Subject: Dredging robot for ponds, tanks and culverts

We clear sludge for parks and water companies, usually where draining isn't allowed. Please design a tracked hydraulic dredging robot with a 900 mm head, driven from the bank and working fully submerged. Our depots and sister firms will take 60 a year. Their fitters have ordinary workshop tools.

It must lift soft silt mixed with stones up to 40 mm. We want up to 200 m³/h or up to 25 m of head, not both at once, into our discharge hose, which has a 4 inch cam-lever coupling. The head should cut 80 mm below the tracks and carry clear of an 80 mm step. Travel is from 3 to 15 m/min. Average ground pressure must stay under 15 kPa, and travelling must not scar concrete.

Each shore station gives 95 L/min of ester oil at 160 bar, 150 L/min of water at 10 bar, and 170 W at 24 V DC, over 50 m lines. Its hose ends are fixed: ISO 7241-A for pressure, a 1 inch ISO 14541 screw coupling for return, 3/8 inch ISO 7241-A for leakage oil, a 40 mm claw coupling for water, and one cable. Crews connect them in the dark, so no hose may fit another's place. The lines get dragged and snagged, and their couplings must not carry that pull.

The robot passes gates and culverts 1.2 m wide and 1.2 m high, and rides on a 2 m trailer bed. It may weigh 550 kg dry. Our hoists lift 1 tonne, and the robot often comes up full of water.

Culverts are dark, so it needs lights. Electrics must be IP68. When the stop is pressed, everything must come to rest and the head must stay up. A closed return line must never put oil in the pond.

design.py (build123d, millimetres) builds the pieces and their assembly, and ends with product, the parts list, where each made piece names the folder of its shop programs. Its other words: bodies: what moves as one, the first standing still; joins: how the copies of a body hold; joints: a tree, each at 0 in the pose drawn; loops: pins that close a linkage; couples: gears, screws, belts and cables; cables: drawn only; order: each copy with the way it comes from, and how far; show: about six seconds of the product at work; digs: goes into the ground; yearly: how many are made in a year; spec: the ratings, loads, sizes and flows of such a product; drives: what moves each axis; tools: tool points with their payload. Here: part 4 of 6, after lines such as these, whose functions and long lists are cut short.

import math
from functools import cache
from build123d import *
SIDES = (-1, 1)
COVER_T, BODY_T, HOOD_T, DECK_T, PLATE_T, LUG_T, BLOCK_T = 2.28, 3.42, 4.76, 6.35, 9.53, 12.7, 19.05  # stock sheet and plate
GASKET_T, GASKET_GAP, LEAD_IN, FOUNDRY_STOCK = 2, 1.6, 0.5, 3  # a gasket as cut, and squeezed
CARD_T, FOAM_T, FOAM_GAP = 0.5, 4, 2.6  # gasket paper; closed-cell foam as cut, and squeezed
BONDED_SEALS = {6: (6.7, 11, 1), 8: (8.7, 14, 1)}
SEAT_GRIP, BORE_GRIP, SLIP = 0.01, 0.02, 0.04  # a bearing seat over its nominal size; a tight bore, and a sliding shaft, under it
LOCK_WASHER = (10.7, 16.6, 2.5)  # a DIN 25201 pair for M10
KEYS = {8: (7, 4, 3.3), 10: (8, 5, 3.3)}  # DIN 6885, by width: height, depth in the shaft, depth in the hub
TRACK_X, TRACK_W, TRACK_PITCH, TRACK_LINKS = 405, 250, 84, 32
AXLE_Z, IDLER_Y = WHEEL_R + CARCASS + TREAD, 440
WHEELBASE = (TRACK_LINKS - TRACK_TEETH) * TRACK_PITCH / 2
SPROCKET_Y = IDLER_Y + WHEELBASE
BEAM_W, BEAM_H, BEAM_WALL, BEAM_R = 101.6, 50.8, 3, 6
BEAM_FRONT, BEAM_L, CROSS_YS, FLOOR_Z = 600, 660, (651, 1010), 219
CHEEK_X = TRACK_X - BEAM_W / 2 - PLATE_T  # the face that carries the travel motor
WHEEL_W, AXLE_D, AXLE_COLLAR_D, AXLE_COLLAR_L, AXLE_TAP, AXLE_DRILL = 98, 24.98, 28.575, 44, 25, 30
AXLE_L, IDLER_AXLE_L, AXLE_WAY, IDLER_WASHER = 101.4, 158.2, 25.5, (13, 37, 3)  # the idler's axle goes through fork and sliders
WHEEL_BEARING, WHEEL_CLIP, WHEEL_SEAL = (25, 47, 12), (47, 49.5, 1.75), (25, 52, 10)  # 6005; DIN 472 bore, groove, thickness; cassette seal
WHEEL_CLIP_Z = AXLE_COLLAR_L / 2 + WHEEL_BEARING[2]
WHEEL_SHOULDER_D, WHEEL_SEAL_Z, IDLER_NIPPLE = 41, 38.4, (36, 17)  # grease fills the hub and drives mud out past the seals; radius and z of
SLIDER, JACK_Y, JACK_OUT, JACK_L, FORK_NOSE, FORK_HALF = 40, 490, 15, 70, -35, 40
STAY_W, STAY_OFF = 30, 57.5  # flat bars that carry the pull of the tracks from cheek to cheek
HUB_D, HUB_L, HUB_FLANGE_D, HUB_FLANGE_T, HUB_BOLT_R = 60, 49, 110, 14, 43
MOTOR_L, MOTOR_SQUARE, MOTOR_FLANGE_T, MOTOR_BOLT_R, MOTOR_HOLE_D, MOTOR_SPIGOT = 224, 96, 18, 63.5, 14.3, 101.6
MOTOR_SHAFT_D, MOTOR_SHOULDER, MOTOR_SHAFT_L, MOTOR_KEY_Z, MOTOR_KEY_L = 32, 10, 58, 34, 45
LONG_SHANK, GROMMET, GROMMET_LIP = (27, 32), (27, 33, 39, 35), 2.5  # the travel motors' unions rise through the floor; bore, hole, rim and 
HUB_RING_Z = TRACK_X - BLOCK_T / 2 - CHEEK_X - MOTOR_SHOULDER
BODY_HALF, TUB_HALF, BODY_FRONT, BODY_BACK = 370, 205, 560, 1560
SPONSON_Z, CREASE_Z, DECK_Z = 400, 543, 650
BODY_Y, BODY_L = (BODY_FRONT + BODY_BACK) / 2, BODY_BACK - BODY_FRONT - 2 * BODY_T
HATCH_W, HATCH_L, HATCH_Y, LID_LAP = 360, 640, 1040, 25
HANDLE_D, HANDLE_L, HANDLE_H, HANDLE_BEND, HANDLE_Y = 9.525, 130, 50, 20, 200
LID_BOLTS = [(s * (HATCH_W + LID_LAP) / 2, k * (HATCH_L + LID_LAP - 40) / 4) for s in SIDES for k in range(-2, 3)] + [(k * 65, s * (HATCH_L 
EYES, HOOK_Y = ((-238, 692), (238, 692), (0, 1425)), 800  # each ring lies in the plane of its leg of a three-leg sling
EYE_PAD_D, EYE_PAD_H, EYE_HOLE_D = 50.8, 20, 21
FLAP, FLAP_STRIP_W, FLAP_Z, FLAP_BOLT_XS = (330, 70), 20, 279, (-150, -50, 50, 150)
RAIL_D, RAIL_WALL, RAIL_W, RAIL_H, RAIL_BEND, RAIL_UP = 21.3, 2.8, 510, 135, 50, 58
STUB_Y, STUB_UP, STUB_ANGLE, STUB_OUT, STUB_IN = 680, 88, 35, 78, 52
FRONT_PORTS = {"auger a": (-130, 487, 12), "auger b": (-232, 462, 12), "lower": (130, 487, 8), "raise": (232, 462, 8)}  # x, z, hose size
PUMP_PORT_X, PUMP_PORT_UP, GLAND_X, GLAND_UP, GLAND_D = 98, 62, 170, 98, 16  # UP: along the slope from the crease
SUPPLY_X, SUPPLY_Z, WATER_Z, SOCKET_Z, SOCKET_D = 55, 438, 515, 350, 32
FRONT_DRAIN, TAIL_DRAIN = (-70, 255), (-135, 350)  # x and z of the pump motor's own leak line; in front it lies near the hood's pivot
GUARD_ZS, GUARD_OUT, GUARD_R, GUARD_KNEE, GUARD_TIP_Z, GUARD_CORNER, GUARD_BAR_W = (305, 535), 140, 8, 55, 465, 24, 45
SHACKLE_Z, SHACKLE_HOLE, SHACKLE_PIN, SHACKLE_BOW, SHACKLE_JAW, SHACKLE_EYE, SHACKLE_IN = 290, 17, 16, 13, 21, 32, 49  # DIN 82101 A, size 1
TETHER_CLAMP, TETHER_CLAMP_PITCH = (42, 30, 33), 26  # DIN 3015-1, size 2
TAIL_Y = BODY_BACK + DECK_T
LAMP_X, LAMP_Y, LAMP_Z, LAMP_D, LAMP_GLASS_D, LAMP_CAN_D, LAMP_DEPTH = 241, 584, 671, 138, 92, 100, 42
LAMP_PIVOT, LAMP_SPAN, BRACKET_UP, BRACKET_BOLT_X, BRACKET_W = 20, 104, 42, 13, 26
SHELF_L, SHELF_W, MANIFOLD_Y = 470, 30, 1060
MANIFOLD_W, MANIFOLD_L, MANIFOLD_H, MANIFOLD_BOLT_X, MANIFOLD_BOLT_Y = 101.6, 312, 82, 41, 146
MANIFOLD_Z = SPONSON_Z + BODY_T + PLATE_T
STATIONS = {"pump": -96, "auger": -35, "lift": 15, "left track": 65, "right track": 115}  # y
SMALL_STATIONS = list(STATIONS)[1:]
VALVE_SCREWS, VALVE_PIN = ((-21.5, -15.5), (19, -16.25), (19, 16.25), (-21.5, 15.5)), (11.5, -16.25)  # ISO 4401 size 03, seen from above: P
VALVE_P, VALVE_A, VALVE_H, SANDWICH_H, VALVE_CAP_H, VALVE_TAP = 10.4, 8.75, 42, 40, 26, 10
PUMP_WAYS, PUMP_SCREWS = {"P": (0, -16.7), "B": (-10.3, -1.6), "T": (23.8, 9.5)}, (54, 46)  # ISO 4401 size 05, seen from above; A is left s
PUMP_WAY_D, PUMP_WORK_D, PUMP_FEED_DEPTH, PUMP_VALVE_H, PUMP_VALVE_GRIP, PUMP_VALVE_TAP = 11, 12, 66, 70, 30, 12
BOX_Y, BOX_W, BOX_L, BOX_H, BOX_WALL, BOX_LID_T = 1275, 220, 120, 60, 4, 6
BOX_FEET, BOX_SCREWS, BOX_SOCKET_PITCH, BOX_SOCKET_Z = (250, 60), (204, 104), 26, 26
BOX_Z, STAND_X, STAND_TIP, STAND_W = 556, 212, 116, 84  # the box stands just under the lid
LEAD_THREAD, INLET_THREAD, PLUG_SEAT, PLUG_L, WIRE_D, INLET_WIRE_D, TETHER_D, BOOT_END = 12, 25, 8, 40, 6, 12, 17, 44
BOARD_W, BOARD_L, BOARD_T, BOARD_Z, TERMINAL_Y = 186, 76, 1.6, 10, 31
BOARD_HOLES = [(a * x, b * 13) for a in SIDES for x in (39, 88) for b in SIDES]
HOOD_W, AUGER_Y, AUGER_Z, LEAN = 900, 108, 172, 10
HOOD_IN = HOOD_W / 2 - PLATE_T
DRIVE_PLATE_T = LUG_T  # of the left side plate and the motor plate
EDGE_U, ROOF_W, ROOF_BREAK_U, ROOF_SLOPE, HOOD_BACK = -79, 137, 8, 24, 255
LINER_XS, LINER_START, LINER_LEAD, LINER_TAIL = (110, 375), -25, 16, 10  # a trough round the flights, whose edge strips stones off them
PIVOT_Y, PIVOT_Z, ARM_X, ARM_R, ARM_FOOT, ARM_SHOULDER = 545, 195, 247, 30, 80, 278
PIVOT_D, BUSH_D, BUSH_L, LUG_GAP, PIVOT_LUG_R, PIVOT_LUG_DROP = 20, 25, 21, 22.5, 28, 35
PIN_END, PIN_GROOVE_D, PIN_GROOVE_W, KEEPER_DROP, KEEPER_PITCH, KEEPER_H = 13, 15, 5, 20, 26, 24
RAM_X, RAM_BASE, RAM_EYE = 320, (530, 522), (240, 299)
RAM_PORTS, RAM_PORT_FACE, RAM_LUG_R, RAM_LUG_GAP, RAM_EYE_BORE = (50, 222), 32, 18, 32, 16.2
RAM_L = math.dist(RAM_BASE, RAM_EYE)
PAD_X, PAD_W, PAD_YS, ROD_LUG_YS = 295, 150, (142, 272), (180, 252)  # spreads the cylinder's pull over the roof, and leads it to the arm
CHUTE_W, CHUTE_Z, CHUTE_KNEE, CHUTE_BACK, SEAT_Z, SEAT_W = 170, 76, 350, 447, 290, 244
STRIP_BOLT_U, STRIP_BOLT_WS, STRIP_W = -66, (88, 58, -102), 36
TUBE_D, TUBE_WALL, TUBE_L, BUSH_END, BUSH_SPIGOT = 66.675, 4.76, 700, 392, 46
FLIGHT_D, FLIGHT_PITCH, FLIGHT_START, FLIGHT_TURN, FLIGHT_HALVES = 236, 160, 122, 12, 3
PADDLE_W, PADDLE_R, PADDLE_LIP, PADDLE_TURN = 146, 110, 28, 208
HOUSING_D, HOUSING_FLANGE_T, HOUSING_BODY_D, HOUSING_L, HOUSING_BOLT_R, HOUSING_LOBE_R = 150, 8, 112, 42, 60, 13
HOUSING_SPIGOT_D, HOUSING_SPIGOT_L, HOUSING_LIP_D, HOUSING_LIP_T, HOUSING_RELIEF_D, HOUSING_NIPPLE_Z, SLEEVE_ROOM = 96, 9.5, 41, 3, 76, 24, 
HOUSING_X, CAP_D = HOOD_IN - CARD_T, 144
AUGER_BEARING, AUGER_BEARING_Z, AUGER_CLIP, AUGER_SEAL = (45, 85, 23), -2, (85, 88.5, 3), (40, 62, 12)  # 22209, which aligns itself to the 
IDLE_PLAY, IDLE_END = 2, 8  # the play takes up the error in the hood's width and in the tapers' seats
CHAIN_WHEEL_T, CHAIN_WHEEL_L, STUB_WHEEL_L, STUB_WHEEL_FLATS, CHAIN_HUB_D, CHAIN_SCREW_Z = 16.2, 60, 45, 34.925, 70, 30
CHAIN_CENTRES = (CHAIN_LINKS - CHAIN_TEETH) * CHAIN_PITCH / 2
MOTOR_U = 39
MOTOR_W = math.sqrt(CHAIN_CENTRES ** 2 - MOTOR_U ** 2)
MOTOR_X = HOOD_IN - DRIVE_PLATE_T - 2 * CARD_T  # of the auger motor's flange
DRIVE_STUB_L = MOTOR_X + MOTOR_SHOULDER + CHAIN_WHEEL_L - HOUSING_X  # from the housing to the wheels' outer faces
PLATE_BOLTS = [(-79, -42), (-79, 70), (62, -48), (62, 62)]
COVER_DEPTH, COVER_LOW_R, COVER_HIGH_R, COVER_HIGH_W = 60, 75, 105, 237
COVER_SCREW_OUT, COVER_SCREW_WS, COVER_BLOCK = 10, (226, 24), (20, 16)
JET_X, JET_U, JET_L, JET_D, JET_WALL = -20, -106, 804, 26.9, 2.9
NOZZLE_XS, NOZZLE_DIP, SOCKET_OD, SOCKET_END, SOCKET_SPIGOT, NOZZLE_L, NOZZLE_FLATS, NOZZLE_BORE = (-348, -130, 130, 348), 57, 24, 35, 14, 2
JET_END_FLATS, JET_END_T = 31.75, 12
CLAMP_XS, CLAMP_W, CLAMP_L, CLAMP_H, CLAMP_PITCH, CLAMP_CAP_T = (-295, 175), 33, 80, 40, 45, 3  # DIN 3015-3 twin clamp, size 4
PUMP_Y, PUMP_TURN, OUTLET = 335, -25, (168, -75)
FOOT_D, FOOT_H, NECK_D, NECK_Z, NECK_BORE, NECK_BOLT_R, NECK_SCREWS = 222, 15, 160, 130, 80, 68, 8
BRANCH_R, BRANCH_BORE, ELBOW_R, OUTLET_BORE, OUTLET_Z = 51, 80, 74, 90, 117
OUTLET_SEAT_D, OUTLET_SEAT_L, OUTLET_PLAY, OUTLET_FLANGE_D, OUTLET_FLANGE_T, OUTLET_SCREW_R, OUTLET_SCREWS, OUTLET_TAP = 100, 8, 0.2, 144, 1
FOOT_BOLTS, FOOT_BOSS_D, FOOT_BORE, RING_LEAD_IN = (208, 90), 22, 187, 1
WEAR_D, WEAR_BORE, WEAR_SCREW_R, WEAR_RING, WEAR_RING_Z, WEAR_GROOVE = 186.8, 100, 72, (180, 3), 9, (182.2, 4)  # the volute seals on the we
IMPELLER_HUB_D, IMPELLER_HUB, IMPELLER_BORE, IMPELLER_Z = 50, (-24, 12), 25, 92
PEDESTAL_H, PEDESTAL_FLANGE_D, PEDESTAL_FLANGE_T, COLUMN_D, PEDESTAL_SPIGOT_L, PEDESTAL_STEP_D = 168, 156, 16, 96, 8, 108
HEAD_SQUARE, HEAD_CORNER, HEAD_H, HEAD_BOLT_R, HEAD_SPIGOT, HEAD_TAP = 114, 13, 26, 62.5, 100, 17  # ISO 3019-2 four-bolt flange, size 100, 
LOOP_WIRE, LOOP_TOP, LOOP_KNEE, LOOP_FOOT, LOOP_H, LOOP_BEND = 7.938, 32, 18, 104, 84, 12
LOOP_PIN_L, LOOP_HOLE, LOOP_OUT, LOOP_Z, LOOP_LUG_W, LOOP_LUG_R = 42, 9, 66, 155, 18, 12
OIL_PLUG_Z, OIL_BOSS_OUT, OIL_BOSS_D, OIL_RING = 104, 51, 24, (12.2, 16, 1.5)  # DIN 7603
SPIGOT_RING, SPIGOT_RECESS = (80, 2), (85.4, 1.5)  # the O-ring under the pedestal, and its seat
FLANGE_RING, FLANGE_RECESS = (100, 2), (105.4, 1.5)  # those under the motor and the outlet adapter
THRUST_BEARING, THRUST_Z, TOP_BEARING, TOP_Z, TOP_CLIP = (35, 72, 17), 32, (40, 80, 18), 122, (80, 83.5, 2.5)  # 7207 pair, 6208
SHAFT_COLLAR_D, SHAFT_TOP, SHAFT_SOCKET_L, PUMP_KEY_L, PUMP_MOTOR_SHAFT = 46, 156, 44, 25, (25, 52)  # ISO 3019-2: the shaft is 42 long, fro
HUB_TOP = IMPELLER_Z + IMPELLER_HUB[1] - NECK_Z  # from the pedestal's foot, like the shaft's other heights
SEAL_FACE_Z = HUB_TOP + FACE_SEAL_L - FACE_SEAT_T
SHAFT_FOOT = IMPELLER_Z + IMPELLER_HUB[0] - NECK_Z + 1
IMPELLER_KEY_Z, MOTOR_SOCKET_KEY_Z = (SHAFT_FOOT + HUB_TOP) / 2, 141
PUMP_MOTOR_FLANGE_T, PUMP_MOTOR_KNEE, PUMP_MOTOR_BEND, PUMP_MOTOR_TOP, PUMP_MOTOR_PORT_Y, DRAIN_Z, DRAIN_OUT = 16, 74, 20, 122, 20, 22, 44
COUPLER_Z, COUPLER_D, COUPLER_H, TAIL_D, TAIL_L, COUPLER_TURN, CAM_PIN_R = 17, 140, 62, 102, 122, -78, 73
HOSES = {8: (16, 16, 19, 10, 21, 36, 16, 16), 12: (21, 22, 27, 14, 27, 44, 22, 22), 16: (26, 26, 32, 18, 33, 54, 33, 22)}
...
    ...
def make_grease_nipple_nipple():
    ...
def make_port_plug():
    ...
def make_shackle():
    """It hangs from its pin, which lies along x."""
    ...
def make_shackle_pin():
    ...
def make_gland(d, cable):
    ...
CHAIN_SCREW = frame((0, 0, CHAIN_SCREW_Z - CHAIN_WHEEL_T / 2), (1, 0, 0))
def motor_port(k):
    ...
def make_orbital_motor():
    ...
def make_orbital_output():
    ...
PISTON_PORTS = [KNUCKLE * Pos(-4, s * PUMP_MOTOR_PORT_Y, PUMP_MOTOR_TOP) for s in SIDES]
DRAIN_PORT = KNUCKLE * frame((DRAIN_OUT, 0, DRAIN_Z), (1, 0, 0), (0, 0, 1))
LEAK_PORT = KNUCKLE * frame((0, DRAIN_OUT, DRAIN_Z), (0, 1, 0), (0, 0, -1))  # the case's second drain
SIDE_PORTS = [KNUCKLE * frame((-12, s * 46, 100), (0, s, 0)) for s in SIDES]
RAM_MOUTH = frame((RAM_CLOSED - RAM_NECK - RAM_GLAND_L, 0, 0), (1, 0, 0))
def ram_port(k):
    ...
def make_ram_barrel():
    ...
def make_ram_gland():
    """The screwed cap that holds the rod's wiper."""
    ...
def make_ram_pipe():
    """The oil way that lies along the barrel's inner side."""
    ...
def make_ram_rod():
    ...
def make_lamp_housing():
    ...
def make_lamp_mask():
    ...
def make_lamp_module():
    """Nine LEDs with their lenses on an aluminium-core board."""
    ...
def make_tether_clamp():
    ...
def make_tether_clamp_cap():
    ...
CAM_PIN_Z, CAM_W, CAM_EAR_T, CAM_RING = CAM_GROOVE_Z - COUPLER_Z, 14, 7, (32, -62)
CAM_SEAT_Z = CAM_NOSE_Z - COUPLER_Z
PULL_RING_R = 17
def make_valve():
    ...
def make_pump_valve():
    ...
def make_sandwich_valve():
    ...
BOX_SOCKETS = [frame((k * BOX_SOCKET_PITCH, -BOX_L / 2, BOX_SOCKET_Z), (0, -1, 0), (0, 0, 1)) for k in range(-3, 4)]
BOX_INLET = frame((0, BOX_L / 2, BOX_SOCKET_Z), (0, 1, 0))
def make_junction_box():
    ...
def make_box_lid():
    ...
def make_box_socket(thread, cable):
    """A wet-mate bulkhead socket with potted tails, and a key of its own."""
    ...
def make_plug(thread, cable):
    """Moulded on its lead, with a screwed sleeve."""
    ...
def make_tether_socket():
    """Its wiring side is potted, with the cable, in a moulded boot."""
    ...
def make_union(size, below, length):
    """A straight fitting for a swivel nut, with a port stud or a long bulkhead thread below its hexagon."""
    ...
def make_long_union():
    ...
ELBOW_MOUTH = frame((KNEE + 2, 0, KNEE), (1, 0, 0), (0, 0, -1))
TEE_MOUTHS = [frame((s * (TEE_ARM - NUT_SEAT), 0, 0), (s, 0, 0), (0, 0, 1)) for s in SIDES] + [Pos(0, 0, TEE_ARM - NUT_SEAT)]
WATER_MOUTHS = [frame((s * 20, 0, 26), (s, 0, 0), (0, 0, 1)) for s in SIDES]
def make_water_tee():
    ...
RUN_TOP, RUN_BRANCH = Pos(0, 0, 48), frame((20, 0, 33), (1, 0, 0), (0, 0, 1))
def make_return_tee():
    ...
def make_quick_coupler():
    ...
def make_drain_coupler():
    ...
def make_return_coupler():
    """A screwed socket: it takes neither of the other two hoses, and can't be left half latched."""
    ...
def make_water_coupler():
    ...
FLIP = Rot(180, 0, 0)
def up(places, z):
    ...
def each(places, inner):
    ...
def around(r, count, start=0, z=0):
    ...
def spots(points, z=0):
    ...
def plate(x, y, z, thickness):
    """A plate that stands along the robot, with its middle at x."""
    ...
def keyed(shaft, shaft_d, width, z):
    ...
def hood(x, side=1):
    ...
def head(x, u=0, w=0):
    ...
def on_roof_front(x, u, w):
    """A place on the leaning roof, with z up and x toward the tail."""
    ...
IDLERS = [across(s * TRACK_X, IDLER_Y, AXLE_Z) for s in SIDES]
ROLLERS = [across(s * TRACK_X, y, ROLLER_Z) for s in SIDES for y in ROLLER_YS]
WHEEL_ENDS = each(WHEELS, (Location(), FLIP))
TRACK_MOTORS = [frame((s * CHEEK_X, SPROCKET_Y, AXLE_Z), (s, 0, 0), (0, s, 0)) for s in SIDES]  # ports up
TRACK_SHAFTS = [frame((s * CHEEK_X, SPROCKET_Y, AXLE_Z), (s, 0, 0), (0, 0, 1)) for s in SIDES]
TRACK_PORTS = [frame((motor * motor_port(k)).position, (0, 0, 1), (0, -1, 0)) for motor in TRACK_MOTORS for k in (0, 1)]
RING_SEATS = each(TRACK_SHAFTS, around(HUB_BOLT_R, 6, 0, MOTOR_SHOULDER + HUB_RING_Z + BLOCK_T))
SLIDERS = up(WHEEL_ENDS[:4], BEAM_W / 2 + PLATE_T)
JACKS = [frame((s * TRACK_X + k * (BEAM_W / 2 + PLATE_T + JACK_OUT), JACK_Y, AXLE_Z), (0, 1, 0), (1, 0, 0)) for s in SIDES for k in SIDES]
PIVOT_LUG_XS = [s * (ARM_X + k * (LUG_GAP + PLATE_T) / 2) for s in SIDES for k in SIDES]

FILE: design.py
PIVOT_PINS = [across(s * (ARM_X - LUG_GAP / 2 - PLATE_T), PIVOT_Y, PIVOT_Z, -s) * Rot(0, 0, 180 * (s > 0)) for s in SIDES]

# Body
LID = Pos(0, HATCH_Y, DECK_Z + GASKET_GAP)
EYE_SEATS = [Pos(x, y, DECK_Z) * Rot(0, 0, math.degrees(math.atan2(HOOK_Y - y, -x))) for x, y in EYES]
FLAP_SEAT = frame((0, BODY_BACK, FLAP_Z), (0, 1, 0), (-1, 0, 0))
MANIFOLD = Pos(0, MANIFOLD_Y, MANIFOLD_Z)
STACKED = ("auger", "lift")  # these valves stand on a sandwich valve
FACES = {name: MANIFOLD * on_face(name, 0, 0) for name in STATIONS}
VALVES = {name: face * Pos(0, 0, SANDWICH_H * (name in STACKED)) for name, face in FACES.items()}
BOX = Pos(0, BOX_Y, BOX_Z)
LEAD_PLUGS, INLET_PLUG = up(each([BOX], BOX_SOCKETS), PLUG_SEAT), BOX * BOX_INLET * Pos(0, 0, PLUG_SEAT)
BRACKETS = [FRONT_SLOPE * Pos(s * LAMP_X, BRACKET_UP) for s in SIDES]
LAMPS = [frame((s * LAMP_X, LAMP_Y, LAMP_Z), (0, -1, 0), (1, 0, 0)) for s in SIDES]
LAMP_GLANDS = [FRONT_SLOPE * Pos(s * GLAND_X, GLAND_UP) for s in SIDES]
WALLS = [Pos(s * BODY_HALF, BODY_Y, SPONSON_Z) * Rot(0, 0, s * 90) for s in SIDES]
STUBS = [frame((wall * slope(0).location * Pos(s * (STUB_Y - BODY_Y), STUB_UP, -BODY_T / 2)).position, (s * math.cos(math.radians(STUB_ANGLE)), -math.sin(math.radians(STUB_ANGLE)), 0)) for s, wall in zip(SIDES, WALLS)]
FRONT_UNIONS = {name: frame((x, BODY_FRONT, z), (0, -1, 0), (1, 0, 0)) for name, (x, z, _) in FRONT_PORTS.items()}
SUPPLY_UNIONS = [frame((s * SUPPLY_X, TAIL_Y, SUPPLY_Z), (0, 1, 0), (1, 0, 0)) for s in SIDES]
LEAK_UNIONS = [frame((x, y, z), (0, s, 0), (0, 0, 1)) for (x, z), y, s in zip((FRONT_DRAIN, TAIL_DRAIN), (BODY_FRONT, TAIL_Y), SIDES)]
SLOPE_UNIONS = [FRONT_SLOPE * Pos(s * PUMP_PORT_X, PUMP_PORT_UP) for s in SIDES]
WATER_TEE = frame((0, BODY_BACK - BODY_T, WATER_Z), (0, -1, 0), (1, 0, 0))
RETURN_TEE = SLOPE_UNIONS[1] * Pos(0, 0, UNION_TOP)
TETHER = frame((0, TAIL_Y, SOCKET_Z), (0, 1, 0))
CLAMP_SEAT = Pos(0, BODY_BACK + GUARD_OUT - GUARD_BAR_W / 2, SOCKET_Z - TETHER_CLAMP[2] / 2)
SHACKLES = [Pos(s * (TUB_HALF - DECK_T / 2), BODY_BACK + GUARD_OUT - GUARD_CORNER, SHACKLE_Z - (SHACKLE_HOLE - SHACKLE_PIN) / 2) * Rot(0, 0, 90 + s * 90) for s in SIDES]

# Hood, auger and jet bar
HOUSINGS = [hood(s * HOUSING_X, -s) for s in SIDES]
AUGER_ENDS = [hood(s * HOOD_IN, s) for s in SIDES]
MOTOR_SEAT = head(-MOTOR_X - CARD_T, MOTOR_U, MOTOR_W)
AUGER_MOTOR = MOTOR_SEAT * Pos(0, 0, CARD_T) * Rot(0, 180, 0)
CHAIN = head(CHAIN_WHEEL_T / 2 - HOUSING_X - DRIVE_STUB_L) * Rot(0, 0, CHAIN_ANGLE)
CHAIN_WHEELS = [CHAIN * Pos(x, 0) * Rot(0, 0, 180) for x in (0, CHAIN_CENTRES)]
DRIVE_STUB, MOTOR_SHAFT = [wheel * FLIP * Pos(0, 0, CHAIN_WHEEL_T / 2 - length) for wheel, length in zip(CHAIN_WHEELS, (DRIVE_STUB_L, MOTOR_SHOULDER + CHAIN_WHEEL_L))]
STUB_ENDS = each([DRIVE_STUB, DRIVE_STUB * FLIP * Pos(0, 0, 2 * HOUSING_X)], [Rot(0, 0, 90)])
AUGER_BEARINGS = [housing * Pos(0, 0, AUGER_BEARING_Z - play) for housing, play in zip(HOUSINGS, (0, IDLE_PLAY))]
COVER = head(-HOOD_IN - DRIVE_PLATE_T)
COVER_FIXINGS = [COVER * Pos(0, 0, -COVER_SCREW_OUT) * screw for screw in COVER_SCREWS]
POST_TOPS = [COVER * Pos(point) * FLIP * Pos(0, 0, COVER_DEPTH) for point in POSTS]
CLAMPS = [on_roof_front(x, CLAMP_U, ROOF_W) for x in CLAMP_XS]
JET = head(JET_X, JET_U, ROOF_W + CLAMP_H / 2) * Rot(0, 0, 180 + NOZZLE_DIP + LEAN)
JET_ENDS = [frame((JET * Pos(0, 0, s * JET_L / 2)).position, (s, 0, 0), (0, 0, 1)) for s in SIDES]
SOCKETS_AT = [JET * frame((JET_D / 2, 0, z), (1, 0, 0), (0, 0, 1)) for z in NOZZLE_XS]
STRIP_BOLTS = [head(HOOD_IN, STRIP_BOLT_U, w) * FLIP for w in STRIP_BOLT_WS]

# Lift cylinders
RAM_WAY = (Vector(0, *RAM_EYE) - Vector(0, *RAM_BASE)).normalized()
RAMS = [frame((s * RAM_X, *RAM_BASE), RAM_WAY.rotate(Axis.X, -90), RAM_WAY) for s in SIDES]
RAM_LUG_XS = [s * (RAM_X + k * (RAM_LUG_GAP + LUG_T) / 2) for s in SIDES for k in SIDES]
RAM_GRIP = RAM_LUG_GAP + 2 * LUG_T
BASE_BOLTS, EYE_BOLTS = [[across(s * (RAM_X - RAM_GRIP / 2), *pin, -s) for s in SIDES] for pin in (RAM_BASE, RAM_EYE)]
BANJOS = [ram * ram_port(k) * Rot(0, 0, turn) for ram, turns in zip(RAMS, ((90, 80), (-55, -35))) for k, turn in enumerate(turns)]

# Pump
VOLUTE = Pos(0, PUMP_Y, SEAT_Z)
PEDESTAL = VOLUTE * Pos(0, 0, NECK_Z) * Rot(0, 0, PUMP_TURN)
PUMP_MOTOR = PEDESTAL * Pos(0, 0, PEDESTAL_H)
OIL_SEAT = PEDESTAL * frame((0, -OIL_BOSS_OUT, OIL_PLUG_Z), (0, -1, 0))
LOOPS = [PEDESTAL * Pos(0, s * LOOP_OUT, LOOP_Z - (LOOP_HOLE - LOOP_WIRE) / 2) for s in SIDES]
SHAFT_ENDS = [*up(TRACK_SHAFTS, MOTOR_SHOULDER + HUB_L), PEDESTAL * FLIP * Pos(0, 0, 1 - SHAFT_FOOT)]  # of both sprockets, and of the impeller
ADAPTER = VOLUTE * ELBOW * Pos(0, 0, OUTLET_Z)
COUPLER = ADAPTER * Pos(0, 0, COUPLER_Z) * Rot(0, 0, COUPLER_TURN)
CAMS = [COUPLER * Rot(0, 0, a) * Pos(CAM_PIN_R, 0, CAM_PIN_Z) for a in (0, 180)]
DRAIN_ELBOW = PUMP_MOTOR * DRAIN_PORT
CHECK_VALVE = DRAIN_ELBOW * ELBOW_MOUTH
TEES = [frame((-42, 214, 452), (0.1, -0.35, 1), (1, 0, -0.1)), frame((-46, 172, 352), (0.06, -0.8, 0.6), (1, 0, -0.1))]  # they hang on their hoses

# Hoses: each end is (kind, place, body)
END_KINDS = {**{f"{shape} end DN{size}": (size, angle, shape == "Stud", HOSES[size][5]) for size in HOSES for shape, angle in (("Straight", 0), ("Elbow", 90), ("Stud", 0)) if (shape, size) != ("Stud", 8)},
             "Short end DN16": (16, 0, False, SHORT_SLEEVE)}  # hose, bend, stud or swivel, sleeve
OUTSIDE, INSIDE = Pos(0, 0, UNION_TOP), FLIP * Pos(0, 0, BULKHEAD_L - NUT_SEAT)
LONG = Pos(0, 0, LONG_SHANK[1] + UNION_TOP)
AUGER_PORTS = [AUGER_MOTOR * motor_port(k) for k in (0, 1)]
PUMP_PORTS = [PUMP_MOTOR * port for port in PISTON_PORTS]
WORK_PORTS = {name: [MANIFOLD * work_port(name, s) for s in SIDES] for name in STATIONS}
GALLERIES = [MANIFOLD * mouth for mouth in gallery_mouths()]


def end(kind, place, body="chassis", turn=0):
    return kind, place * Rot(0, 0, turn), body


def work_end(station, side, size, turn=0):
    """An elbow at the manifold: it points ahead, or is turned down or up from there. The lift's stand out past the auger's."""
    return end(f"Elbow end DN{size}", WORK_PORTS[station][side > 0] * (LONG if station == "lift" else OUTSIDE), turn=side * turn)


HOSE_ENDS = {
    "supply": (end("Straight end DN16", SUPPLY_UNIONS[0] * INSIDE), end("Stud end DN16", GALLERIES[2])),
    "tank": (end("Straight end DN16", SUPPLY_UNIONS[1] * INSIDE), end("Stud end DN16", GALLERIES[3])),
    "leak inside": (end("Straight end DN8", LEAK_UNIONS[0] * INSIDE), end("Straight end DN8", LEAK_UNIONS[1] * INSIDE)),
    "pump feed inside": (work_end("pump", -1, 16, 8), end("Straight end DN16", SLOPE_UNIONS[0] * INSIDE)),
    "pump return inside": (work_end("pump", 1, 16), end("Straight end DN16", SLOPE_UNIONS[1] * INSIDE)),
    "auger a inside": (work_end("auger", 1, 12), end("Straight end DN12", FRONT_UNIONS["auger a"] * INSIDE)),
    "auger b inside": (work_end("auger", -1, 12, -35), end("Straight end DN12", FRONT_UNIONS["auger b"] * INSIDE)),
    "lower inside": (work_end("lift", -1, 8, -25), end("Straight end DN8", FRONT_UNIONS["lower"] * INSIDE)),
    "raise inside": (work_end("lift", 1, 8), end("Straight end DN8", FRONT_UNIONS["raise"] * INSIDE)),
    **{f"track {k + 1} inside": (work_end(station, side, 8, 90), end("Elbow end DN8", TRACK_PORTS[k] * LONG, turn=turn))
       for k, (station, side, turn) in enumerate((("left track", -1, 0), ("left track", 1, 50), ("right track", 1, -15), ("right track", -1, -50)))},
    **{f"{name} water inside": (end("Straight end DN16", WATER_TEE * WATER_MOUTHS[k]), end("Straight end DN16", STUBS[k] * FLIP * Pos(0, 0, STUB_IN - NUT_SEAT))) for k, name in enumerate(("left", "right"))},
    **{f"{name} water": (end("Short end DN16", STUBS[k] * Pos(0, 0, STUB_OUT - NUT_SEAT)), end("Elbow end DN16", JET_ENDS[k] * Pos(0, 0, JET_END_T + JET_STUD_L - NUT_SEAT), "hood")) for k, name in enumerate(("left", "right"))},
    "pump feed": (end("Straight end DN16", SLOPE_UNIONS[0] * OUTSIDE), end("Elbow end DN16", PUMP_PORTS[1] * OUTSIDE, "hood", 230)),
    "pump return": (end("Straight end DN16", RETURN_TEE * RUN_TOP), end("Elbow end DN16", PUMP_PORTS[0] * OUTSIDE, "hood", 65)),
    "pump drain": (end("Elbow end DN12", RETURN_TEE * RUN_BRANCH, turn=-20), end("Stud end DN12", CHECK_VALVE * Pos(0, 0, CHECK_VALVE_L), "hood")),
    "leak": (end("Elbow end DN8", LEAK_UNIONS[0] * OUTSIDE), end("Elbow end DN8", PUMP_MOTOR * LEAK_PORT * OUTSIDE, "hood", PUMP_MOTOR_BEND)),
    "auger a": (end("Straight end DN12", FRONT_UNIONS["auger a"] * OUTSIDE), end("Elbow end DN12", AUGER_PORTS[1] * OUTSIDE, "hood")),
    "auger b": (end("Straight end DN12", FRONT_UNIONS["auger b"] * OUTSIDE), end("Elbow end DN12", AUGER_PORTS[0] * OUTSIDE, "hood")),
    "lower": (end("Straight end DN8", FRONT_UNIONS["lower"] * OUTSIDE), end("Elbow end DN8", TEES[0] * TEE_MOUTHS[2], "hood")),
    "raise": (end("Straight end DN8", FRONT_UNIONS["raise"] * OUTSIDE), end("Elbow end DN8", TEES[1] * TEE_MOUTHS[2], "hood", 42)),
    **{f"{name} {job}": (end("Banjo end", BANJOS[2 * k + j], f"{name} barrel"), end("Straight end DN8", TEES[j] * TEE_MOUTHS[k], "hood")) for k, name in enumerate(("left", "right")) for j, job in enumerate(("lower", "raise"))},
}
ENDS = [e for pair in HOSE_ENDS.values() for e in pair]

AT = {
    "Tub": [Pos(0, BODY_Y, FLOOR_Z)],
    "Track beam": [frame((s * TRACK_X, BEAM_FRONT + BEAM_L / 2, FLOOR_Z - BEAM_H / 2), (0, 1, 0), (1, 0, 0)) for s in SIDES],
    "Cross member": [across(0, y, FLOOR_Z - BEAM_H / 2) for y in CROSS_YS],
    "Inner cheek": [plate(s * (CHEEK_X + PLATE_T / 2), IDLER_Y, AXLE_Z, PLATE_T) for s in SIDES],
    "Motor stay": [Pos(0, SPROCKET_Y + s * STAY_OFF, FLOOR_Z - PLATE_T) for s in SIDES],
    "Outer cheek": [plate(s * (TRACK_X + (BEAM_W + PLATE_T) / 2), IDLER_Y, AXLE_Z, PLATE_T) for s in SIDES],
    "Jack block": JACKS,
    "Pivot lug": [plate(x, PIVOT_Y, PIVOT_Z, PLATE_T) for x in PIVOT_LUG_XS],
    "Left body side": WALLS[:1],
    "Right body side": WALLS[1:],
    "Body front": [FRONT],
    "Body back": [BACK],
    "Tail guard": [BACK * Pos(0, 0, -SPONSON_Z)],
    "Guard bar": up([CLAMP_SEAT], -PLATE_T),
    "Deck": [Pos(0, BODY_Y, DECK_Z - DECK_T)],
    "Eye pad": up(EYE_SEATS, -DECK_T - EYE_PAD_H),
    "Shelf bar": [MANIFOLD * Pos(0, s * MANIFOLD_BOLT_Y, -PLATE_T) for s in SIDES],
    "Box stand": [BOX * Rot(0, 0, a) for a in (180, 0)],
    "Ram lug": [plate(x, *RAM_BASE, LUG_T) for x in RAM_LUG_XS],
    "Rail": [BACK_SLOPE * Pos(0, RAIL_UP)],
    "Water stub": STUBS,
    "Idler": IDLERS,
    "Roller": ROLLERS,
    "Wheel axle": ROLLERS,
    "Idler axle": IDLERS,
    "Wheel bearing inner": up(WHEEL_ENDS, AXLE_COLLAR_L / 2),
    "Wheel bearing outer": up(WHEEL_ENDS, AXLE_COLLAR_L / 2),
    "Wheel circlip": up(WHEEL_ENDS, WHEEL_CLIP_Z),
    "Wheel seal": up(WHEEL_ENDS, WHEEL_SEAL_Z),
    "Roller bolt": up(WHEEL_ENDS[4:], BEAM_W / 2 + PLATE_T),
    "Idler slider": SLIDERS,
    "Idler washer": up(SLIDERS, BLOCK_T),
    "Idler bolt": up(SLIDERS, BLOCK_T + IDLER_WASHER[2]),
    "Jack screw": up(JACKS, IDLER_Y + SLIDER / 2 + JACK_L - JACK_Y),
    "Jack nut": up(JACKS, BLOCK_T),
    "Travel motor": TRACK_MOTORS,
    "Travel motor shaft": TRACK_SHAFTS,
    "Travel motor bolt": each([m * FLIP for m in TRACK_MOTORS], around(MOTOR_BOLT_R, 4, 0, MOTOR_FLANGE_T)),
    "Travel motor nut": each(TRACK_MOTORS, around(MOTOR_BOLT_R, 4, 0, PLATE_T)),
    "Motor key": [keyed(shaft, MOTOR_SHAFT_D, 10, MOTOR_KEY_Z) for shaft in (*TRACK_SHAFTS, MOTOR_SHAFT)],
    "Sprocket hub": up(TRACK_SHAFTS, MOTOR_SHOULDER),
    "Sprocket ring": up(TRACK_SHAFTS, MOTOR_SHOULDER + HUB_RING_Z),
    "End washer": SHAFT_ENDS,
    "Lock washer": RING_SEATS + up(SHAFT_ENDS, HOOD_T),
    "Sprocket bolt": up(RING_SEATS, LOCK_WASHER[2]),
    "End bolt": up(SHAFT_ENDS, HOOD_T + LOCK_WASHER[2]),
    "Rubber track": [across(s * TRACK_X, IDLER_Y + WHEELBASE / 2, AXLE_Z) for s in SIDES],
    "Manifold": [MANIFOLD],
    "Manifold screw": each([MANIFOLD], spots(grid(2 * MANIFOLD_BOLT_X, 2 * MANIFOLD_BOLT_Y), MANIFOLD_H)),
    "Port plug": GALLERIES[:2],
    "Relief valve": [FACES["auger"]],
    "Holding valve": [FACES["lift"]],
    "Work valve": [VALVES["auger"]],
    "Lift valve": [VALVES["lift"]],
    "Pump valve": [VALVES["pump"]],
    "Travel valve": [VALVES[name] for name in ("left track", "right track")],
    "Valve screw": each([VALVES[name] for name in SMALL_STATIONS if name not in STACKED], spots(VALVE_SCREWS, VALVE_H)),
    "Stack screw": each([VALVES[name] for name in STACKED], spots(VALVE_SCREWS, VALVE_H)),
    "Pump valve screw": each([VALVES["pump"]], spots(grid(*PUMP_SCREWS), PUMP_VALVE_GRIP)),
    "Junction box": [BOX],
    "Driver board": [BOX * Pos(0, 0, BOARD_Z)],
    "Board screw": each([BOX], spots(BOARD_HOLES, BOARD_Z + BOARD_T)),
    "Box lid": [BOX * Pos(0, 0, BOX_H)],
    "Box lid screw": each([BOX], spots(grid(*BOX_SCREWS), BOX_H + BOX_LID_T)),
    "Box screw": each([BOX], spots(grid(*BOX_FEET), BOX_WALL)),
    "Box socket": each([BOX], BOX_SOCKETS),
    "Lead plug": LEAD_PLUGS,
    "Inlet socket": [BOX * BOX_INLET],
    "Inlet plug": [INLET_PLUG],
    "Cable gland": LAMP_GLANDS,
    "Gland nut": up([g * FLIP for g in LAMP_GLANDS], BODY_T),
    "Tether socket": [TETHER],
    "Tether nut": [TETHER * FLIP * Pos(0, 0, BODY_T + DECK_T)],
    "Tether clamp": [CLAMP_SEAT, CLAMP_SEAT * Pos(0, 0, TETHER_CLAMP[2]) * FLIP],
    "Tether clamp cap": up([CLAMP_SEAT], TETHER_CLAMP[2]),
    "Tether clamp bolt": each([CLAMP_SEAT], spots(TETHER_CLAMP_BOLTS, TETHER_CLAMP[2] + CLAMP_CAP_T)),
    "Shackle": SHACKLES,
    "Shackle pin": each(SHACKLES, [frame((0, 0, 0), (1, 0, 0), (0, 1, 0))]),
    "Drain flap": [FLAP_SEAT],
    "Flap strip": up([FLAP_SEAT], GASKET_GAP),
    "Flap bolt": each([FLAP_SEAT], spots([(x, 0) for x in FLAP_BOLT_XS], GASKET_GAP + BODY_T)),
    "Flap nut": each([FLAP_SEAT * FLIP], spots([(x, 0) for x in FLAP_BOLT_XS], BODY_T)),
    "Bulkhead union DN8": [FRONT_UNIONS["lower"], FRONT_UNIONS["raise"], *LEAK_UNIONS],
    "Bulkhead union DN12": [FRONT_UNIONS["auger a"], FRONT_UNIONS["auger b"]],
    "Bulkhead union DN16": SUPPLY_UNIONS + SLOPE_UNIONS,
    "Water tee": [WATER_TEE],
    "Return tee": [RETURN_TEE],
    "Quick coupler": [SUPPLY_UNIONS[0] * OUTSIDE],
    "Return coupler": [SUPPLY_UNIONS[1] * OUTSIDE],
    "Drain coupler": [LEAK_UNIONS[1] * OUTSIDE],
    "Water coupler": [WATER_TEE * INSIDE],
    "Port union DN8": [*WORK_PORTS["left track"], *WORK_PORTS["right track"], PUMP_MOTOR * LEAK_PORT],
    "Long union DN8": TRACK_PORTS + WORK_PORTS["lift"],
    "Grommet": [Pos(port.position.X, port.position.Y, FLOOR_Z) for port in TRACK_PORTS],
    "Port union DN12": AUGER_PORTS + WORK_PORTS["auger"],
    "Port union DN16": PUMP_PORTS + WORK_PORTS["pump"],
    "Lamp bracket": BRACKETS,
    "Bracket bolt": each(BRACKETS, spots([(s * BRACKET_BOLT_X, 0) for s in SIDES], BODY_T)),
    "Bracket nut": each([b * FLIP for b in BRACKETS], spots([(s * BRACKET_BOLT_X, 0) for s in SIDES], BODY_T)),
    "Lamp housing": LAMPS,
    "Lamp module": LAMPS,
    "Lamp mask": LAMPS,
    "Lamp gasket": LAMPS,
    "Lamp glass": up(LAMPS, 1),
    "Lamp bolt": each(LAMPS, [frame((s * (LAMP_SPAN / 2 + BODY_T), 0, -LAMP_PIVOT), (s, 0, 0)) for s in SIDES]),
    "Eye bolt": EYE_SEATS,
    "Lid gasket": [Pos(0, HATCH_Y, DECK_Z)],
    "Lid": [LID],
    "Lid handle": [LID * Pos(0, s * HANDLE_Y, BODY_T) * Rot(0, 0, 90) for s in SIDES],
    "Lid bolt": each([LID], spots(LID_BOLTS, BODY_T)),
    "Pivot pin": PIVOT_PINS,
    "Keeper": PIVOT_PINS,
    "Keeper bolt": each(PIVOT_PINS, spots(KEEPER_HOLES, HOOD_T)),
    "Grease nipple": [*up(PIVOT_PINS, PIN_END), *each(IDLERS, [IDLER_NIPPLE_SEAT]), *each(ROLLERS, [ROLLER_NIPPLE_SEAT]), *each(HOUSINGS, [HOUSING_NIPPLE_SEAT])],
    "Ram barrel": RAMS,
    "Ram gland": each(RAMS, [RAM_MOUTH]),
    "Ram pipe": [RAMS[0], RAMS[1] * FLIP],
    "Ram rod": [ram * Pos(RAM_L, 0) for ram in RAMS],
    "Base pin bolt": BASE_BOLTS,
    "Eye pin bolt": EYE_BOLTS,
    "Pin nut": up([b * FLIP for b in BASE_BOLTS + EYE_BOLTS], RAM_GRIP),
    "Banjo bolt": up(BANJOS, BANJO_H),
    "Hood shell": [hood(0)],
    "Left side plate": [hood(-HOOD_IN - DRIVE_PLATE_T)],
    "Right side plate": [hood(HOOD_IN)],
    "Trough liner": [hood(s * sum(LINER_XS) / 2) * Rot(0, 0, LINER_START) for s in SIDES],
    "Arm": [plate(s * ARM_X, PIVOT_Y, PIVOT_Z, BLOCK_T) for s in SIDES],
    "Pivot bush": [across(s * ARM_X, PIVOT_Y, PIVOT_Z) for s in SIDES],
    "Lug pad": [Location((s * PAD_X, *tuple(on_roof(sum(PAD_YS) / 2) + (AUGER_Y, AUGER_Z))[:2]), (-ROOF_SLOPE, 0, 0)) for s in SIDES],
    "Rod lug": [plate(x, *RAM_EYE, LUG_T) for x in RAM_LUG_XS],
    "Suction chute": [hood(0)],
    "Suction cheek": [plate(s * (CHUTE_W + HOOD_T) / 2, AUGER_Y, AUGER_Z, HOOD_T) for s in SIDES],
    "Pump seat": [Pos(0, PUMP_Y, SEAT_Z - PLATE_T)],
    "Clamp foot": up(CLAMPS, -LUG_T),
    "Cover block": up(COVER_FIXINGS, -COVER_T - DECK_T - 0.1),
    "Cover post": up(POST_TOPS, -COVER_DEPTH),
    "Edge strip": [head(HOOD_W / 2, STRIP_BOLT_U)],
    "Strip bolt": STRIP_BOLTS,
    "Strip nut": up([b * FLIP for b in STRIP_BOLTS], PLATE_T + DECK_T),
    "Bearing housing": HOUSINGS,
    "Housing gasket": [*up(HOUSINGS, -CARD_T), hood(HOOD_W / 2)],

    "Auger seal": up(HOUSINGS, HOUSING_L - HOUSING_LIP_T - AUGER_SEAL[2]),
    "Auger bearing inner": AUGER_BEARINGS,
    "Auger bearing outer": AUGER_BEARINGS,
    "Auger circlip": up(HOUSINGS[:1], AUGER_BEARING_Z - AUGER_CLIP[2]),
    "Stub circlip": up(AUGER_BEARINGS, AUGER_BEARING[2]),
    "Housing bolt": each(HOUSINGS, around(HOUSING_BOLT_R, 4, 45, HOUSING_L)),
    "Housing nut": [end_ * p for end_, wall in zip(AUGER_ENDS, (DRIVE_PLATE_T, PLATE_T + CARD_T + BODY_T)) for p in around(HOUSING_BOLT_R, 4, 45, wall)],
    "Bearing cap": [hood(HOOD_W / 2 + CARD_T)],
    "Motor plate": up([MOTOR_SEAT], -DRIVE_PLATE_T),
    "Plate gasket": up([MOTOR_SEAT], -DRIVE_PLATE_T - CARD_T),
    "Motor gasket": [MOTOR_SEAT],
    "Plate washer": each([MOTOR_SEAT], spots(PLATE_BOLTS)),
    "Plate bolt": each([MOTOR_SEAT], spots(PLATE_BOLTS, 2)),
    "Auger motor": [AUGER_MOTOR],
    "Auger motor shaft": [MOTOR_SHAFT],
    "Auger motor bolt": each([AUGER_MOTOR * FLIP], around(MOTOR_BOLT_R, 4, 0, MOTOR_FLANGE_T)),
    "Chain wheel": CHAIN_WHEELS[1:],
    "Stub wheel": CHAIN_WHEELS[:1],
    "Wheel set screw": [wheel * CHAIN_SCREW * Pos(0, 0, seat + 12) for wheel, seat in zip(CHAIN_WHEELS, ((STUB_WHEEL_FLATS - SLIP) / 2, MOTOR_SHAFT_D / 2 - KEYS[10][1] + KEYS[10][0]))],
    "Chain": [CHAIN * Pos(CHAIN_CENTRES / 2, 0)],
    "Cover gasket": [COVER],
    "Cover band": [COVER],
    "Cover face": [COVER * Pos(0, 0, -COVER_DEPTH)],
    "Cover screw": up(COVER_FIXINGS, BONDED_SEALS[6][2]),
    "Cover screw seal": COVER_FIXINGS,
    "Post bolt": up(POST_TOPS, BONDED_SEALS[8][2]),
    "Post bolt seal": POST_TOPS,
    "Auger tube": [hood(0)],
    "Auger bush": up(STUB_ENDS, TUBE_L / 2 - HOUSING_X),
    "Left flight": [hood(-FLIGHT_START - k * FLIGHT_PITCH / 2) * Rot(0, 0, FLIGHT_TURN + 180 * (k + 1)) * Pos(0, 0, -FLIGHT_PITCH / 2) for k in range(FLIGHT_HALVES)],
    "Right flight": [hood(FLIGHT_START + k * FLIGHT_PITCH / 2) * Rot(0, 0, FLIGHT_TURN + 180 * k) for k in range(FLIGHT_HALVES)],
    "Paddle": [hood(0) * Rot(0, 0, PADDLE_TURN)],
    "Drive stub": STUB_ENDS[:1],
    "Idle stub": STUB_ENDS[1:],
    "Drive stub screw": up(STUB_ENDS[:1], DRAW_HEAD_ZS[0]),
    "Idle stub screw": up(STUB_ENDS[1:], DRAW_HEAD_ZS[1]),
    "Jet pipe": [JET],
    "Jet end": JET_ENDS,
    "Nozzle socket": SOCKETS_AT,
    "Nozzle": up(SOCKETS_AT, SOCKET_L),
    "Clamp half": [*CLAMPS, *[c * Pos(0, 0, CLAMP_H) * FLIP for c in CLAMPS]],
    "Clamp cap": up(CLAMPS, CLAMP_H),
    "Clamp bolt": up(CLAMPS, CLAMP_H + CLAMP_CAP_T),
    "Wear plate": [VOLUTE],
    "Wear plate screw": each([VOLUTE], around(WEAR_SCREW_R, 3, 90, BLOCK_T - (WEAR_SINK_D - 2.24 * 6) / 2)),
    "Wear plate ring": up([VOLUTE], WEAR_RING_Z),
    "Volute": [VOLUTE],
    "Foot screw": each([VOLUTE * FLIP], spots(grid(*FOOT_BOLTS), PLATE_T)),
    "Pedestal": [PEDESTAL],
    "Pedestal screw": [PEDESTAL * Pos(point + (0, 0, PEDESTAL_FLANGE_T)) for point in NECK_BOLTS],
    "Pump shaft": [PEDESTAL],
    "Thrust bearing inner": [PEDESTAL * Pos(0, 0, THRUST_Z + k * THRUST_BEARING[2]) for k in (0, 1)],
    "Thrust bearing outer": [PEDESTAL * Pos(0, 0, THRUST_Z + k * THRUST_BEARING[2]) for k in (0, 1)],
    "Top bearing inner": up([PEDESTAL], TOP_Z),
    "Top bearing outer": up([PEDESTAL], TOP_Z),
    "Top circlip": up([PEDESTAL], TOP_Z + TOP_BEARING[2]),
    "Seal seat": up([PEDESTAL], SEAL_FACE_Z),
    "Seal head": up([PEDESTAL], HUB_TOP),
    "Pump key": [keyed(PEDESTAL, IMPELLER_BORE, 8, IMPELLER_KEY_Z), keyed(PEDESTAL, PUMP_MOTOR_SHAFT[0], 8, MOTOR_SOCKET_KEY_Z)],
    "Impeller": up([PEDESTAL], IMPELLER_Z - NECK_Z),
    "Oil plug ring": [OIL_SEAT],
    "Oil plug": up([OIL_SEAT], OIL_RING[2]),
    "Spigot ring": up([PEDESTAL], -SPIGOT_RECESS[1] / 2),
    "Flange ring": up([PUMP_MOTOR, ADAPTER], -FLANGE_RECESS[1] / 2),
    "Lifting loop": LOOPS,
    "Loop pin": each(LOOPS, [frame((0, 0, 0), (1, 0, 0))]),
    "Pump motor": [PUMP_MOTOR],
    "Pump motor shaft": [PUMP_MOTOR],
    "Side plug": each([PUMP_MOTOR], SIDE_PORTS),
    "Pump motor screw": each([PUMP_MOTOR], around(HEAD_BOLT_R, 4, 45, PUMP_MOTOR_FLANGE_T)),
    "Drain elbow": [DRAIN_ELBOW],
    "Check valve": [CHECK_VALVE],
    "Outlet adapter": [ADAPTER],
    "Outlet screw": [ADAPTER * Pos(point + (0, 0, OUTLET_FLANGE_T)) for point in OUTLET_BOLTS],
    "Coupler": [COUPLER],
    "Coupler gasket": up([COUPLER], CAM_SEAT_Z - 1),  # the cams squeeze it by a millimetre
    "Cam lever": CAMS,
    "Cam pin": [cam * frame((0, -15, 0), (0, 1, 0)) for cam in CAMS],
    "Pull ring": [cam * frame((CAM_RING[0], 0, CAM_RING[1] - PULL_RING_R - 0.4), (1, 0, 0)) for cam in CAMS],
    "Tee": TEES,
    **{kind: [place for k, place, _ in ENDS if k == kind] for kind in (*END_KINDS, "Banjo end")},
}
for size, fittings in ((8, ["Bulkhead union DN8"]), (12, ["Bulkhead union DN12"]), (16, ["Bulkhead union DN16", "Water tee"])):
    AT[f"Lock nut DN{size}"] = [place * FLIP * Pos(0, 0, BODY_T + DECK_T * (place.position.Y > BODY_Y)) for name in fittings for place in AT[name]]

if __name__ == "__main__":
    assembly = Compound(children=[
        *[at * make_tub() for at in AT["Tub"]],  # Tub
        *[at * make_track_beam() for at in AT["Track beam"]],  # Track beam
        *[at * make_cross_member() for at in AT["Cross member"]],  # Cross member
        *[at * make_inner_cheek() for at in AT["Inner cheek"]],  # Inner cheek
        *[at * make_motor_stay() for at in AT["Motor stay"]],  # Motor stay
        *[at * make_outer_cheek() for at in AT["Outer cheek"]],  # Outer cheek
        *[at * make_jack_block() for at in AT["Jack block"]],  # Jack block
        *[at * make_pivot_lug() for at in AT["Pivot lug"]],  # Pivot lug
        *[at * make_left_body_side() for at in AT["Left body side"]],  # Left body side
        *[at * make_right_body_side() for at in AT["Right body side"]],  # Right body side
        *[at * make_body_front() for at in AT["Body front"]],  # Body front
        *[at * make_body_back() for at in AT["Body back"]],  # Body back
        *[at * make_tail_guard() for at in AT["Tail guard"]],  # Tail guard
        *[at * make_guard_bar() for at in AT["Guard bar"]],  # Guard bar
        *[at * make_deck() for at in AT["Deck"]],  # Deck
        *[at * make_eye_pad() for at in AT["Eye pad"]],  # Eye pad
        *[at * make_shelf_bar() for at in AT["Shelf bar"]],  # Shelf bar
        *[at * make_box_stand() for at in AT["Box stand"]],  # Box stand
        *[at * make_ram_lug() for at in AT["Ram lug"]],  # Ram lug
        *[at * make_rail() for at in AT["Rail"]],  # Rail
        *[at * make_water_stub() for at in AT["Water stub"]],  # Water stub
        *[at * make_idler() for at in AT["Idler"]],  # Idler
        *[at * make_roller() for at in AT["Roller"]],  # Roller
        *[at * make_wheel_axle() for at in AT["Wheel axle"]],  # Wheel axle
        *[at * make_idler_axle() for at in AT["Idler axle"]],  # Idler axle
        *[at * make_inner_ring(WHEEL_BEARING) for at in AT["Wheel bearing inner"]],  # Wheel bearing inner
        *[at * make_outer_ring(WHEEL_BEARING) for at in AT["Wheel bearing outer"]],  # Wheel bearing outer
        *[at * make_circlip(WHEEL_CLIP) for at in AT["Wheel circlip"]],  # Wheel circlip
        *[at * make_cassette_seal(WHEEL_SEAL) for at in AT["Wheel seal"]],  # Wheel seal
        *[at * make_hex_bolt(12, 30) for at in AT["Roller bolt"]],  # Roller bolt
        *[at * make_idler_slider() for at in AT["Idler slider"]],  # Idler slider
        *[at * make_ring(*IDLER_WASHER) for at in AT["Idler washer"]],  # Idler washer
        *[at * make_hex_bolt(12, 25) for at in AT["Idler bolt"]],  # Idler bolt
        *[at * make_hex_bolt(12, JACK_L) for at in AT["Jack screw"]],  # Jack screw
        *[at * make_nut(12) for at in AT["Jack nut"]],  # Jack nut
        *[at * make_orbital_motor() for at in AT["Travel motor"]],  # Travel motor
        *[at * make_orbital_output() for at in AT["Travel motor shaft"]],  # Travel motor shaft
        *[at * make_hex_bolt(12, 45) for at in AT["Travel motor bolt"]],  # Travel motor bolt
        *[at * make_lock_nut(12) for at in AT["Travel motor nut"]],  # Travel motor nut
        *[at * make_key(10, MOTOR_KEY_L) for at in AT["Motor key"]],  # Motor key
        *[at * make_sprocket_hub() for at in AT["Sprocket hub"]],  # Sprocket hub
        *[at * make_sprocket_ring() for at in AT["Sprocket ring"]],  # Sprocket ring
        *[at * make_end_washer() for at in AT["End washer"]],  # End washer
        *[at * make_ring(*LOCK_WASHER) for at in AT["Lock washer"]],  # Lock washer
        *[at * make_hex_bolt(10, 35) for at in AT["Sprocket bolt"]],  # Sprocket bolt
        *[at * make_hex_bolt(10, 25) for at in AT["End bolt"]],  # End bolt
        *[at * make_rubber_track() for at in AT["Rubber track"]],  # Rubber track
        *[at * make_manifold() for at in AT["Manifold"]],  # Manifold
        *[at * make_cap_screw(8, 90) for at in AT["Manifold screw"]],  # Manifold screw
        *[at * make_port_plug() for at in AT["Port plug"]],  # Port plug
        *[at * make_sandwich_valve() for at in AT["Relief valve"]],  # Relief valve
        *[at * make_sandwich_valve() for at in AT["Holding valve"]],  # Holding valve
        *[at * make_valve() for at in AT["Work valve"]],  # Work valve
        *[at * make_valve() for at in AT["Lift valve"]],  # Lift valve
        *[at * make_pump_valve() for at in AT["Pump valve"]],  # Pump valve
        *[at * make_valve() for at in AT["Travel valve"]],  # Travel valve
        *[at * make_cap_screw(5, 50) for at in AT["Valve screw"]],  # Valve screw
        *[at * make_cap_screw(5, 90) for at in AT["Stack screw"]],  # Stack screw
        *[at * make_cap_screw(6, 40) for at in AT["Pump valve screw"]],  # Pump valve screw
        *[at * make_junction_box() for at in AT["Junction box"]],  # Junction box
        *[at * make_driver_board() for at in AT["Driver board"]],  # Driver board
        *[at * make_cap_screw(3, 8) for at in AT["Board screw"]],  # Board screw
        *[at * make_box_lid() for at in AT["Box lid"]],  # Box lid
        *[at * make_cap_screw(4, 16) for at in AT["Box lid screw"]],  # Box lid screw
        *[at * make_cap_screw(6, 10) for at in AT["Box screw"]],  # Box screw
        *[at * make_box_socket(LEAD_THREAD, WIRE_D) for at in AT["Box socket"]],  # Box socket
        *[at * make_plug(LEAD_THREAD, WIRE_D) for at in AT["Lead plug"]],  # Lead plug
        *[at * make_box_socket(INLET_THREAD, INLET_WIRE_D) for at in AT["Inlet socket"]],  # Inlet socket
        *[at * make_plug(INLET_THREAD, TETHER_D) for at in AT["Inlet plug"]],  # Inlet plug
        *[at * make_gland(GLAND_D, WIRE_D) for at in AT["Cable gland"]],  # Cable gland
        *[at * make_nut(GLAND_D, 19, 3) for at in AT["Gland nut"]],  # Gland nut
        *[at * make_tether_socket() for at in AT["Tether socket"]],  # Tether socket
        *[at * make_nut(SOCKET_D, 41, LOCK_NUT_T) for at in AT["Tether nut"]],  # Tether nut
        *[at * make_tether_clamp() for at in AT["Tether clamp"]],  # Tether clamp
        *[at * make_tether_clamp_cap() for at in AT["Tether clamp cap"]],  # Tether clamp cap
        *[at * make_hex_bolt(6, 45) for at in AT["Tether clamp bolt"]],  # Tether clamp bolt
        *[at * make_shackle() for at in AT["Shackle"]],  # Shackle
        *[at * make_shackle_pin() for at in AT["Shackle pin"]],  # Shackle pin
        *[at * make_drain_flap() for at in AT["Drain flap"]],  # Drain flap
        *[at * make_flap_strip() for at in AT["Flap strip"]],  # Flap strip
        *[at * make_hex_bolt(6, 20) for at in AT["Flap bolt"]],  # Flap bolt
        *[at * make_lock_nut(6) for at in AT["Flap nut"]],  # Flap nut
        *[at * make_union(8, 16, BULKHEAD_L) for at in AT["Bulkhead union DN8"]],  # Bulkhead union DN8
        *[at * make_union(12, 22, BULKHEAD_L) for at in AT["Bulkhead union DN12"]],  # Bulkhead union DN12
        *[at * make_union(16, 26, BULKHEAD_L) for at in AT["Bulkhead union DN16"]],  # Bulkhead union DN16
        *[at * make_water_tee() for at in AT["Water tee"]],  # Water tee
        *[at * make_return_tee() for at in AT["Return tee"]],  # Return tee
        *[at * make_quick_coupler() for at in AT["Quick coupler"]],  # Quick coupler
        *[at * make_return_coupler() for at in AT["Return coupler"]],  # Return coupler
        *[at * make_drain_coupler() for at in AT["Drain coupler"]],  # Drain coupler
        *[at * make_water_coupler() for at in AT["Water coupler"]],  # Water coupler
        *[at * make_union(8, 22, STUD_L) for at in AT["Port union DN8"]],  # Port union DN8
        *[at * make_long_union() for at in AT["Long union DN8"]],  # Long union DN8
        *[at * make_grommet() for at in AT["Grommet"]],  # Grommet
        *[at * make_union(12, 22, STUD_L) for at in AT["Port union DN12"]],  # Port union DN12
        *[at * make_union(16, 22, STUD_L) for at in AT["Port union DN16"]],  # Port union DN16
        *[at * make_lamp_bracket() for at in AT["Lamp bracket"]],  # Lamp bracket
        *[at * make_hex_bolt(6, 16) for at in AT["Bracket bolt"]],  # Bracket bolt
        *[at * make_lock_nut(6) for at in AT["Bracket nut"]],  # Bracket nut
        *[at * make_lamp_housing() for at in AT["Lamp housing"]],  # Lamp housing
        *[at * make_lamp_module() for at in AT["Lamp module"]],  # Lamp module
        *[at * make_lamp_mask() for at in AT["Lamp mask"]],  # Lamp mask
        *[at * make_ring(LAMP_GLASS_D, LAMP_GLASS_D + 9, 1.2) for at in AT["Lamp gasket"]],  # Lamp gasket
        *[at * make_ring(0, LAMP_GLASS_D + 8, 4) for at in AT["Lamp glass"]],  # Lamp glass
        *[at * make_hex_bolt(6, 12) for at in AT["Lamp bolt"]],  # Lamp bolt
        *[at * make_eye_bolt_bolt() for at in AT["Eye bolt"]],  # Eye bolt
        *[at * make_lid_gasket() for at in AT["Lid gasket"]],  # Lid gasket
        *[at * make_lid() for at in AT["Lid"]],  # Lid
        *[at * make_lid_handle() for at in AT["Lid handle"]],  # Lid handle
        *[at * make_hex_bolt(6, 12) for at in AT["Lid bolt"]],  # Lid bolt
        *[at * make_pivot_pin() for at in AT["Pivot pin"]],  # Pivot pin
        *[at * make_keeper() for at in AT["Keeper"]],  # Keeper
        *[at * make_hex_bolt(6, 12) for at in AT["Keeper bolt"]],  # Keeper bolt
        *[at * make_grease_nipple_nipple() for at in AT["Grease nipple"]],  # Grease nipple
        *[at * make_ram_barrel() for at in AT["Ram barrel"]],  # Ram barrel
        *[at * make_ram_gland() for at in AT["Ram gland"]],  # Ram gland
        *[at * make_ram_pipe() for at in AT["Ram pipe"]],  # Ram pipe
        *[at * make_ram_rod() for at in AT["Ram rod"]],  # Ram rod
